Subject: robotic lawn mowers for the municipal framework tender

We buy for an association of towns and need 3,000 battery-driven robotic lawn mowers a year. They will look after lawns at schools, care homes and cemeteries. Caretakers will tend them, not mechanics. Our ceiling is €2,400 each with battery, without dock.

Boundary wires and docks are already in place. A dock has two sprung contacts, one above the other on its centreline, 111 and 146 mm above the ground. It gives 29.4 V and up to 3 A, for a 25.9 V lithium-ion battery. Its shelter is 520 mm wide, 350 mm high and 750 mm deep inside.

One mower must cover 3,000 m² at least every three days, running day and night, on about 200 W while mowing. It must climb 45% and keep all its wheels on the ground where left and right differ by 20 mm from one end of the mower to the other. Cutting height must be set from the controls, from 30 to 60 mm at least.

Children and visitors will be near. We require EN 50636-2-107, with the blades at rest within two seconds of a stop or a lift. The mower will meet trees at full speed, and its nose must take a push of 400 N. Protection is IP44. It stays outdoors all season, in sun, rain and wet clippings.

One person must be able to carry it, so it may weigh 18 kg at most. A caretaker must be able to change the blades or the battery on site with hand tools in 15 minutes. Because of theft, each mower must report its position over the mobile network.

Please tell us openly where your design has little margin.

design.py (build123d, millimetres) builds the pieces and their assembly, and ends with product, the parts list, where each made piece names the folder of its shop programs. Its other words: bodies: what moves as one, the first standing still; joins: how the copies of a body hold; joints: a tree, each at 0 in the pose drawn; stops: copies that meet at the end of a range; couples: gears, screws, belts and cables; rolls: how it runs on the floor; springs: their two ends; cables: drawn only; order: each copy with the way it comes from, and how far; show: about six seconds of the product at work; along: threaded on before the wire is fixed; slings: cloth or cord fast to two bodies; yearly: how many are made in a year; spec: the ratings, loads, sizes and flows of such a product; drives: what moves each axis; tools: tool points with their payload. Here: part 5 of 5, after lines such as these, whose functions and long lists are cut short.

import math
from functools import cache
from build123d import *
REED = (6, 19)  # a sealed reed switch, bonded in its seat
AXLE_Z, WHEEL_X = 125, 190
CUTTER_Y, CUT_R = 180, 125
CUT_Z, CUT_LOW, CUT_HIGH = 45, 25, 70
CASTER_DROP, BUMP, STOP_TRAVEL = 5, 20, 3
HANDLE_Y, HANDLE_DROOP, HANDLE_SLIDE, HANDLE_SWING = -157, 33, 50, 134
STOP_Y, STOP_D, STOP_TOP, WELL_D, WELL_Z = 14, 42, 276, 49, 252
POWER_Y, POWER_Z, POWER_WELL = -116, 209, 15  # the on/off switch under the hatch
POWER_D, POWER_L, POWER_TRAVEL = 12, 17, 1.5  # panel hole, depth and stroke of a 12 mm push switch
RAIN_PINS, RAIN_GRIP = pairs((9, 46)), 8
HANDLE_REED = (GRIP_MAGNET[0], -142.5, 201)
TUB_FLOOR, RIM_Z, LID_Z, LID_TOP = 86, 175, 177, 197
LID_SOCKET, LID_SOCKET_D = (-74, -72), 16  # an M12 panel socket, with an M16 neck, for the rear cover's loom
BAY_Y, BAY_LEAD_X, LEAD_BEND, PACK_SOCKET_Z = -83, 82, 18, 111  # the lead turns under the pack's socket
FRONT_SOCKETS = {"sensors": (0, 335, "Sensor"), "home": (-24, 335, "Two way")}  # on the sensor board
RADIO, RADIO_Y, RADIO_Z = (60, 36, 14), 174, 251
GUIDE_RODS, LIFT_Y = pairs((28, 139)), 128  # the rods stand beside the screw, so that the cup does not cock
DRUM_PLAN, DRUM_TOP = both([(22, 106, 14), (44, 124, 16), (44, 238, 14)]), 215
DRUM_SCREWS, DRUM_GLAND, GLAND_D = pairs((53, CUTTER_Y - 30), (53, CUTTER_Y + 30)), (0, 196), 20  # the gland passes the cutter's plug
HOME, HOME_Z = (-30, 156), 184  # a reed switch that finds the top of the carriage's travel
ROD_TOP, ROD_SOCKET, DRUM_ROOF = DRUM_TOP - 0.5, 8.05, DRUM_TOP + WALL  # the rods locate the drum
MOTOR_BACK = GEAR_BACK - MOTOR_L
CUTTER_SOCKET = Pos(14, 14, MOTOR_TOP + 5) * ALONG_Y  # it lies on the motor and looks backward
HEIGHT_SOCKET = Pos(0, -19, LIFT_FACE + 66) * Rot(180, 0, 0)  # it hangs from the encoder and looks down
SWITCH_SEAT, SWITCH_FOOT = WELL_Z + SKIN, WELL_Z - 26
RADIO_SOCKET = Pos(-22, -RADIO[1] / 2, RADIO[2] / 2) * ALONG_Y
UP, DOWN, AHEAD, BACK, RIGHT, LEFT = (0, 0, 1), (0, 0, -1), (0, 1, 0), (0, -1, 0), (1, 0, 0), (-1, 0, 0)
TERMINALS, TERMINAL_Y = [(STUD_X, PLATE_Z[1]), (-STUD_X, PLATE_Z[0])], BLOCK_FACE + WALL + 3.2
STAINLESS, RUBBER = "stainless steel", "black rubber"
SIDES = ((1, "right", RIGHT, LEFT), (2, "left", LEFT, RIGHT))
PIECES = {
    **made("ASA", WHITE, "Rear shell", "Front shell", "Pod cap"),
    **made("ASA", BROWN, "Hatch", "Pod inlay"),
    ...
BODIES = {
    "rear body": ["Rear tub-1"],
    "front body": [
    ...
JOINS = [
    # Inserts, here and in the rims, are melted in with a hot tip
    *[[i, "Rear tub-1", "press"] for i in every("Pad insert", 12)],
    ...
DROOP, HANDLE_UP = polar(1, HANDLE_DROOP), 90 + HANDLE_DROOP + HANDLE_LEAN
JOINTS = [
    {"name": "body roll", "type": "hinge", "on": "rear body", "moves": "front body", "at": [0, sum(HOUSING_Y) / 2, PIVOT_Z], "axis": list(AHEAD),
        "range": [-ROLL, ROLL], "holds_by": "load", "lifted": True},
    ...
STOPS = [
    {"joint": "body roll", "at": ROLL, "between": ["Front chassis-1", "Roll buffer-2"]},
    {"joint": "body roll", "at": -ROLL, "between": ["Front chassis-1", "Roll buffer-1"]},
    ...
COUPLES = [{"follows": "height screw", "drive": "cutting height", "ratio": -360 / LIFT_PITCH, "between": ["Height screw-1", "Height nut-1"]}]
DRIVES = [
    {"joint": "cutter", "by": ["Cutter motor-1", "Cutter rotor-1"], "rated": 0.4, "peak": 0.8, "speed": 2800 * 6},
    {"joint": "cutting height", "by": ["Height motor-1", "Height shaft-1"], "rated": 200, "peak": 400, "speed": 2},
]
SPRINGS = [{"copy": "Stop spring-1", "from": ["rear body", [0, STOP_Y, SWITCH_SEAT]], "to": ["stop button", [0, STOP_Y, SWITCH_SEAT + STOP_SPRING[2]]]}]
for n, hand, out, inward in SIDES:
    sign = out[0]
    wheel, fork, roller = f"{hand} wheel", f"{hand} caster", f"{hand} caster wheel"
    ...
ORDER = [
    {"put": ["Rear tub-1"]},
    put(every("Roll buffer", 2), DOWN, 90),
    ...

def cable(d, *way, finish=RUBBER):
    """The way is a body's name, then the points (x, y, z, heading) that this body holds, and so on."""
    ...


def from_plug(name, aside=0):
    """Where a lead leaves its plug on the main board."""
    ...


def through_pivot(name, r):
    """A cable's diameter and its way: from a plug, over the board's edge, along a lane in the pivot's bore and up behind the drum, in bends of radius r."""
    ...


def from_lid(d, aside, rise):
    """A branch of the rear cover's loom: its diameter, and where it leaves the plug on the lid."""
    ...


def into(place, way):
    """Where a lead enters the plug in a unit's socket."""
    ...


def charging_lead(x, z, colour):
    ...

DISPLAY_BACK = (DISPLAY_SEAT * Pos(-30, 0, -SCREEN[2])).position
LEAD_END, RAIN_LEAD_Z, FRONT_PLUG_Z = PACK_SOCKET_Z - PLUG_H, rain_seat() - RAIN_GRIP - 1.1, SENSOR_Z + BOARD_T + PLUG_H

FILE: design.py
CABLES = [
    cable(6, *from_plug("battery"), (66, -82, 186, (0.7, 0.4, 0.6)), (BAY_LEAD_X, BAY_Y + LEAD_BEND, 173, DOWN), (BAY_LEAD_X, BAY_Y + LEAD_BEND, LEAD_END, DOWN),
          (BAY_LEAD_X, BAY_Y, LEAD_END - LEAD_BEND, BACK), (BAY_LEAD_X, BAY_Y - LEAD_BEND, LEAD_END, UP)),
    *[charging_lead(x, z, colour) for (x, z), colour in zip(TERMINALS, ("red rubber", RUBBER))],
    # A wheel motor's lead leaves its end cap, so that the drive passes the tub's bore
    *[cable(5, *from_plug(f"{hand} wheel"), (out[0] * 40, -19, 190, (-out[0], 0.55, 0)), (out[0] * (MOTOR_BACK - 16), -8, 173, DOWN),
            (out[0] * (MOTOR_BACK - 16), -8, AXLE_Z + 24, DOWN), (out[0] * MOTOR_BACK, -8, AXLE_Z + 8, out)) for _, hand, out, _ in SIDES],
    cable(*through_pivot("cutter", 18), (20, 92, 212, UP), (24, 112, 233, AHEAD), (22, 150, 233, AHEAD), (11, 181, 235, (-0.6, 0.8, 0)),
        (*DRUM_GLAND, DRUM_TOP + 2, DOWN), (*DRUM_GLAND, DRUM_TOP - 1, DOWN),
          (-17, 187, 196, (-0.7, -0.6, -0.3)), "carriage", (-8, 156, 166, (0.8, -0.3, -0.5)), into(Pos(0, CUTTER_Y) * CUTTER_SOCKET, AHEAD)),
    cable(*through_pivot("height", 14), (2, 101, 225, UP), into(Pos(0, LIFT_Y) * HEIGHT_SOCKET, UP)),
    cable(*through_pivot("radio", 14), (-5, 102, 225, UP), (-5, 102, 246, UP), (-15, 113, 258, (-0.6, 0.8, 0)), into(Pos(0, RADIO_Y, RADIO_Z) * RADIO_SOCKET, AHEAD)),
    cable(*through_pivot("sensors", 14), (-23, 97, 171, (-0.8, 0.45, 0.4)), (-47, 114, 178, (-0.65, 0.75, 0.1)), (-58, 150, 180, AHEAD), (-56, 250, 184, AHEAD),
        (-8, 322, 188, (0.5, 0.85, 0)), (*FRONT_SOCKETS["sensors"][:2], FRONT_PLUG_Z, DOWN)),
    cable(2.4, "front body", (*HOME, HOME_Z + REED[1], UP), (*HOME, DRUM_ROOF, UP), (HOME[0], HOME[1] + 10, DRUM_ROOF + 10, AHEAD), (-28, 245, DRUM_ROOF + 6, (0, 1, -0.2)),
        (-24, 318, 198, (0, 1, -0.5)), (*FRONT_SOCKETS["home"][:2], FRONT_PLUG_Z, DOWN)),
    cable(5, *from_plug("cover"), (*LID_SOCKET, LID_TOP - 10, UP)),
    cable(*from_lid(3, 0, 2.5), (*DISPLAY_BACK, (0, -0.45, 0.9))),
    cable(*from_lid(3, 2.5, -1), (-30, -52, 212, (0.2, 1, 0)), (-11, STOP_Y - 8, 212, (0.6, 0.8, 0)), (0, STOP_Y, SWITCH_FOOT, UP)),
    *[cable(*from_lid(1.6, 3, 2 + side), (-38 + 2 * side, -56, 219, AHEAD), (-38 + 2 * side, -10, 222, AHEAD),
            *[(0, y - 4, 228, (1, 0.2, 0))] * (side > 0), (x + 16 * side, y, RAIN_LEAD_Z - 12, UP), (x + 8.8 * side, y, RAIN_LEAD_Z, (-side, 0, 0)))
      for side, (x, y) in zip((1, -1), RAIN_PINS)],
    cable(*from_lid(2.4, -1, -2.8), (-28, -92, 208, (0, -1, -0.4)), (-POWER_D / 2 + 0.6, POWER_Y, LID_TOP + 3, RIGHT)),
    cable(*from_lid(2.4, -3, 0), (-35, -88, 211, (0, -1, -0.5)), (HANDLE_REED[0], HANDLE_REED[1] + REED[1], HANDLE_REED[2], BACK)),
]

product = {
    "name": "Articulated robotic lawn mower",
    "yearly": 3000,
    "pieces": PIECES,
    "bodies": BODIES,
    "joins": JOINS,
    "joints": JOINTS,
    "stops": STOPS,
    "couples": COUPLES,
    "drives": DRIVES,
    "springs": SPRINGS,
    "slings": [["Bellows-1", "front body", "carriage"]],  # fast to the floor and to the cup, it folds between them
    "tools": [{"on": "Cutter disc-1", "at": [0, CUTTER_Y, CUT_Z], "payload_kg": 0}],
    "rolls": {"along": list(AHEAD), "wheels": [["right wheel", "Tyre-1", "Tyre-2"], ["left wheel", "Tyre-3", "Tyre-4"], ["right caster wheel", "Caster tyre-1"],
        ["left caster wheel", "Caster tyre-2"]]},
    # Rails
    #   25.9 V: the battery, on four contacts a pole, through a 20 A blade fuse; 8 A while mowing, 18.5 A at most.
    #   The plates charge it at 29.4 V, 3 A, through a fuse, a switch and a diode; the controller reads the dock's voltage, the current and the pack's warmth.
    #   Switched 25.9 V: from the battery or the dock, through a 2 A fuse and the on/off switch.
    #   It feeds the relay's coil, 12 V 0.1 A for all gates, 5 V 1.5 A and 3.3 V 0.2 A.
    #   25.9 V drive rail: through a 30 A relay, which closes when a resistor has charged the rail; the controller reads the rail, and so finds a welded contact.
    #   A diode returns the braking current to the battery while the relay is open, and a suppressor clamps the rail.
    # Loads
    #   Wheel motors: a three-phase bridge each, 1.5 A, 4 A peak; after a stop it shorts the windings as a brake. Phases and Hall sensors share one 5 mm cable.
    #   Cutter motor: a three-phase bridge, 5 A, 10 A peak (8.2 A r.m.s. in a contact), which also brakes it within 2 s;
    #   6 mm cable through the pivot, with a loop in the drum.
    #   Height motor and its encoder: an H-bridge, 0.5 A; 4 mm cable through the pivot into the pod. It counts from the home switch in the drum.
    #   Sensor board (two wire coils, two lift and two bump Hall switches, the home switch; 3.3 V) and radio module (5 V): a cable each through the pivot.
    #   A lift switch is held on by its magnet (105 mT; it needs 63) and lets go at 30. A bump switch is read without pause, and lets go after 3 of the bumper's 20 mm;
    #   the springs take 1.7 of the mower's 1.9 J at full speed, with 150 N at most, and the braking wheels the rest.
    #   Display (5 V and a serial line), rain electrodes, on/off switch, stop switch and handle switch: one loom on the rear cover, with one plug on the lid.
    #   The relay's coil is fed through a break contact of the stop switch and through the handle switch, which is shut only while the handle is stowed.
    #   The stop switch's other contact tells the controller, which blocks the bridges and waits for a new start at the display.
    # The cables are made up beforehand: their plugs pass the pivot's bore and the drum's gland, and slit grommets follow.
    # Each has a hand's length of slack for lifting a cover
    "cables": CABLES,
    "order": ORDER,
    "show": [
        {"move": {"hatch": 100, "handle swing": HANDLE_UP}, "seconds": 0.8},
        {"move": {"power button": POWER_TRAVEL, "handle slide": HANDLE_SLIDE}, "seconds": 0.4},
        {"move": {"hatch": 0, "cutting height": -15}, "seconds": 0.7},
        {"move": {"roll": 600, "cutter": 3600}, "seconds": 2.2, "steady": True},
        {"move": {"bumper": BUMP, "cutter": 3960}, "seconds": 0.3},
        {"move": {"bumper": 0, "roll": 450, "cutting height": 20, "cutter": 5040}, "seconds": 1.2},
        {"move": {"stop button": STOP_TRAVEL}, "seconds": 0.4},
    ],
    "spec": {"size": [460, None, 312], "grams": 14000, "volts": 25.9, "watts": 200, "ip": 44, "loads": [
        {"on": "Handle grip-1", "newtons": 152, "way": [0, -DROOP[0], -DROOP[1]]},  # carried by the handle
        {"on": "Bumper-1", "newtons": 400, "way": list(BACK)},  # a tree met at full speed
        {"on": "Fender-1", "newtons": 76, "way": list(UP)},  # lifted by both fenders
        {"on": "Right guard-1", "newtons": 76, "way": list(UP)},  # or by both guards
        {"joint": "right wheel", "newton_metres": 15}]},
}
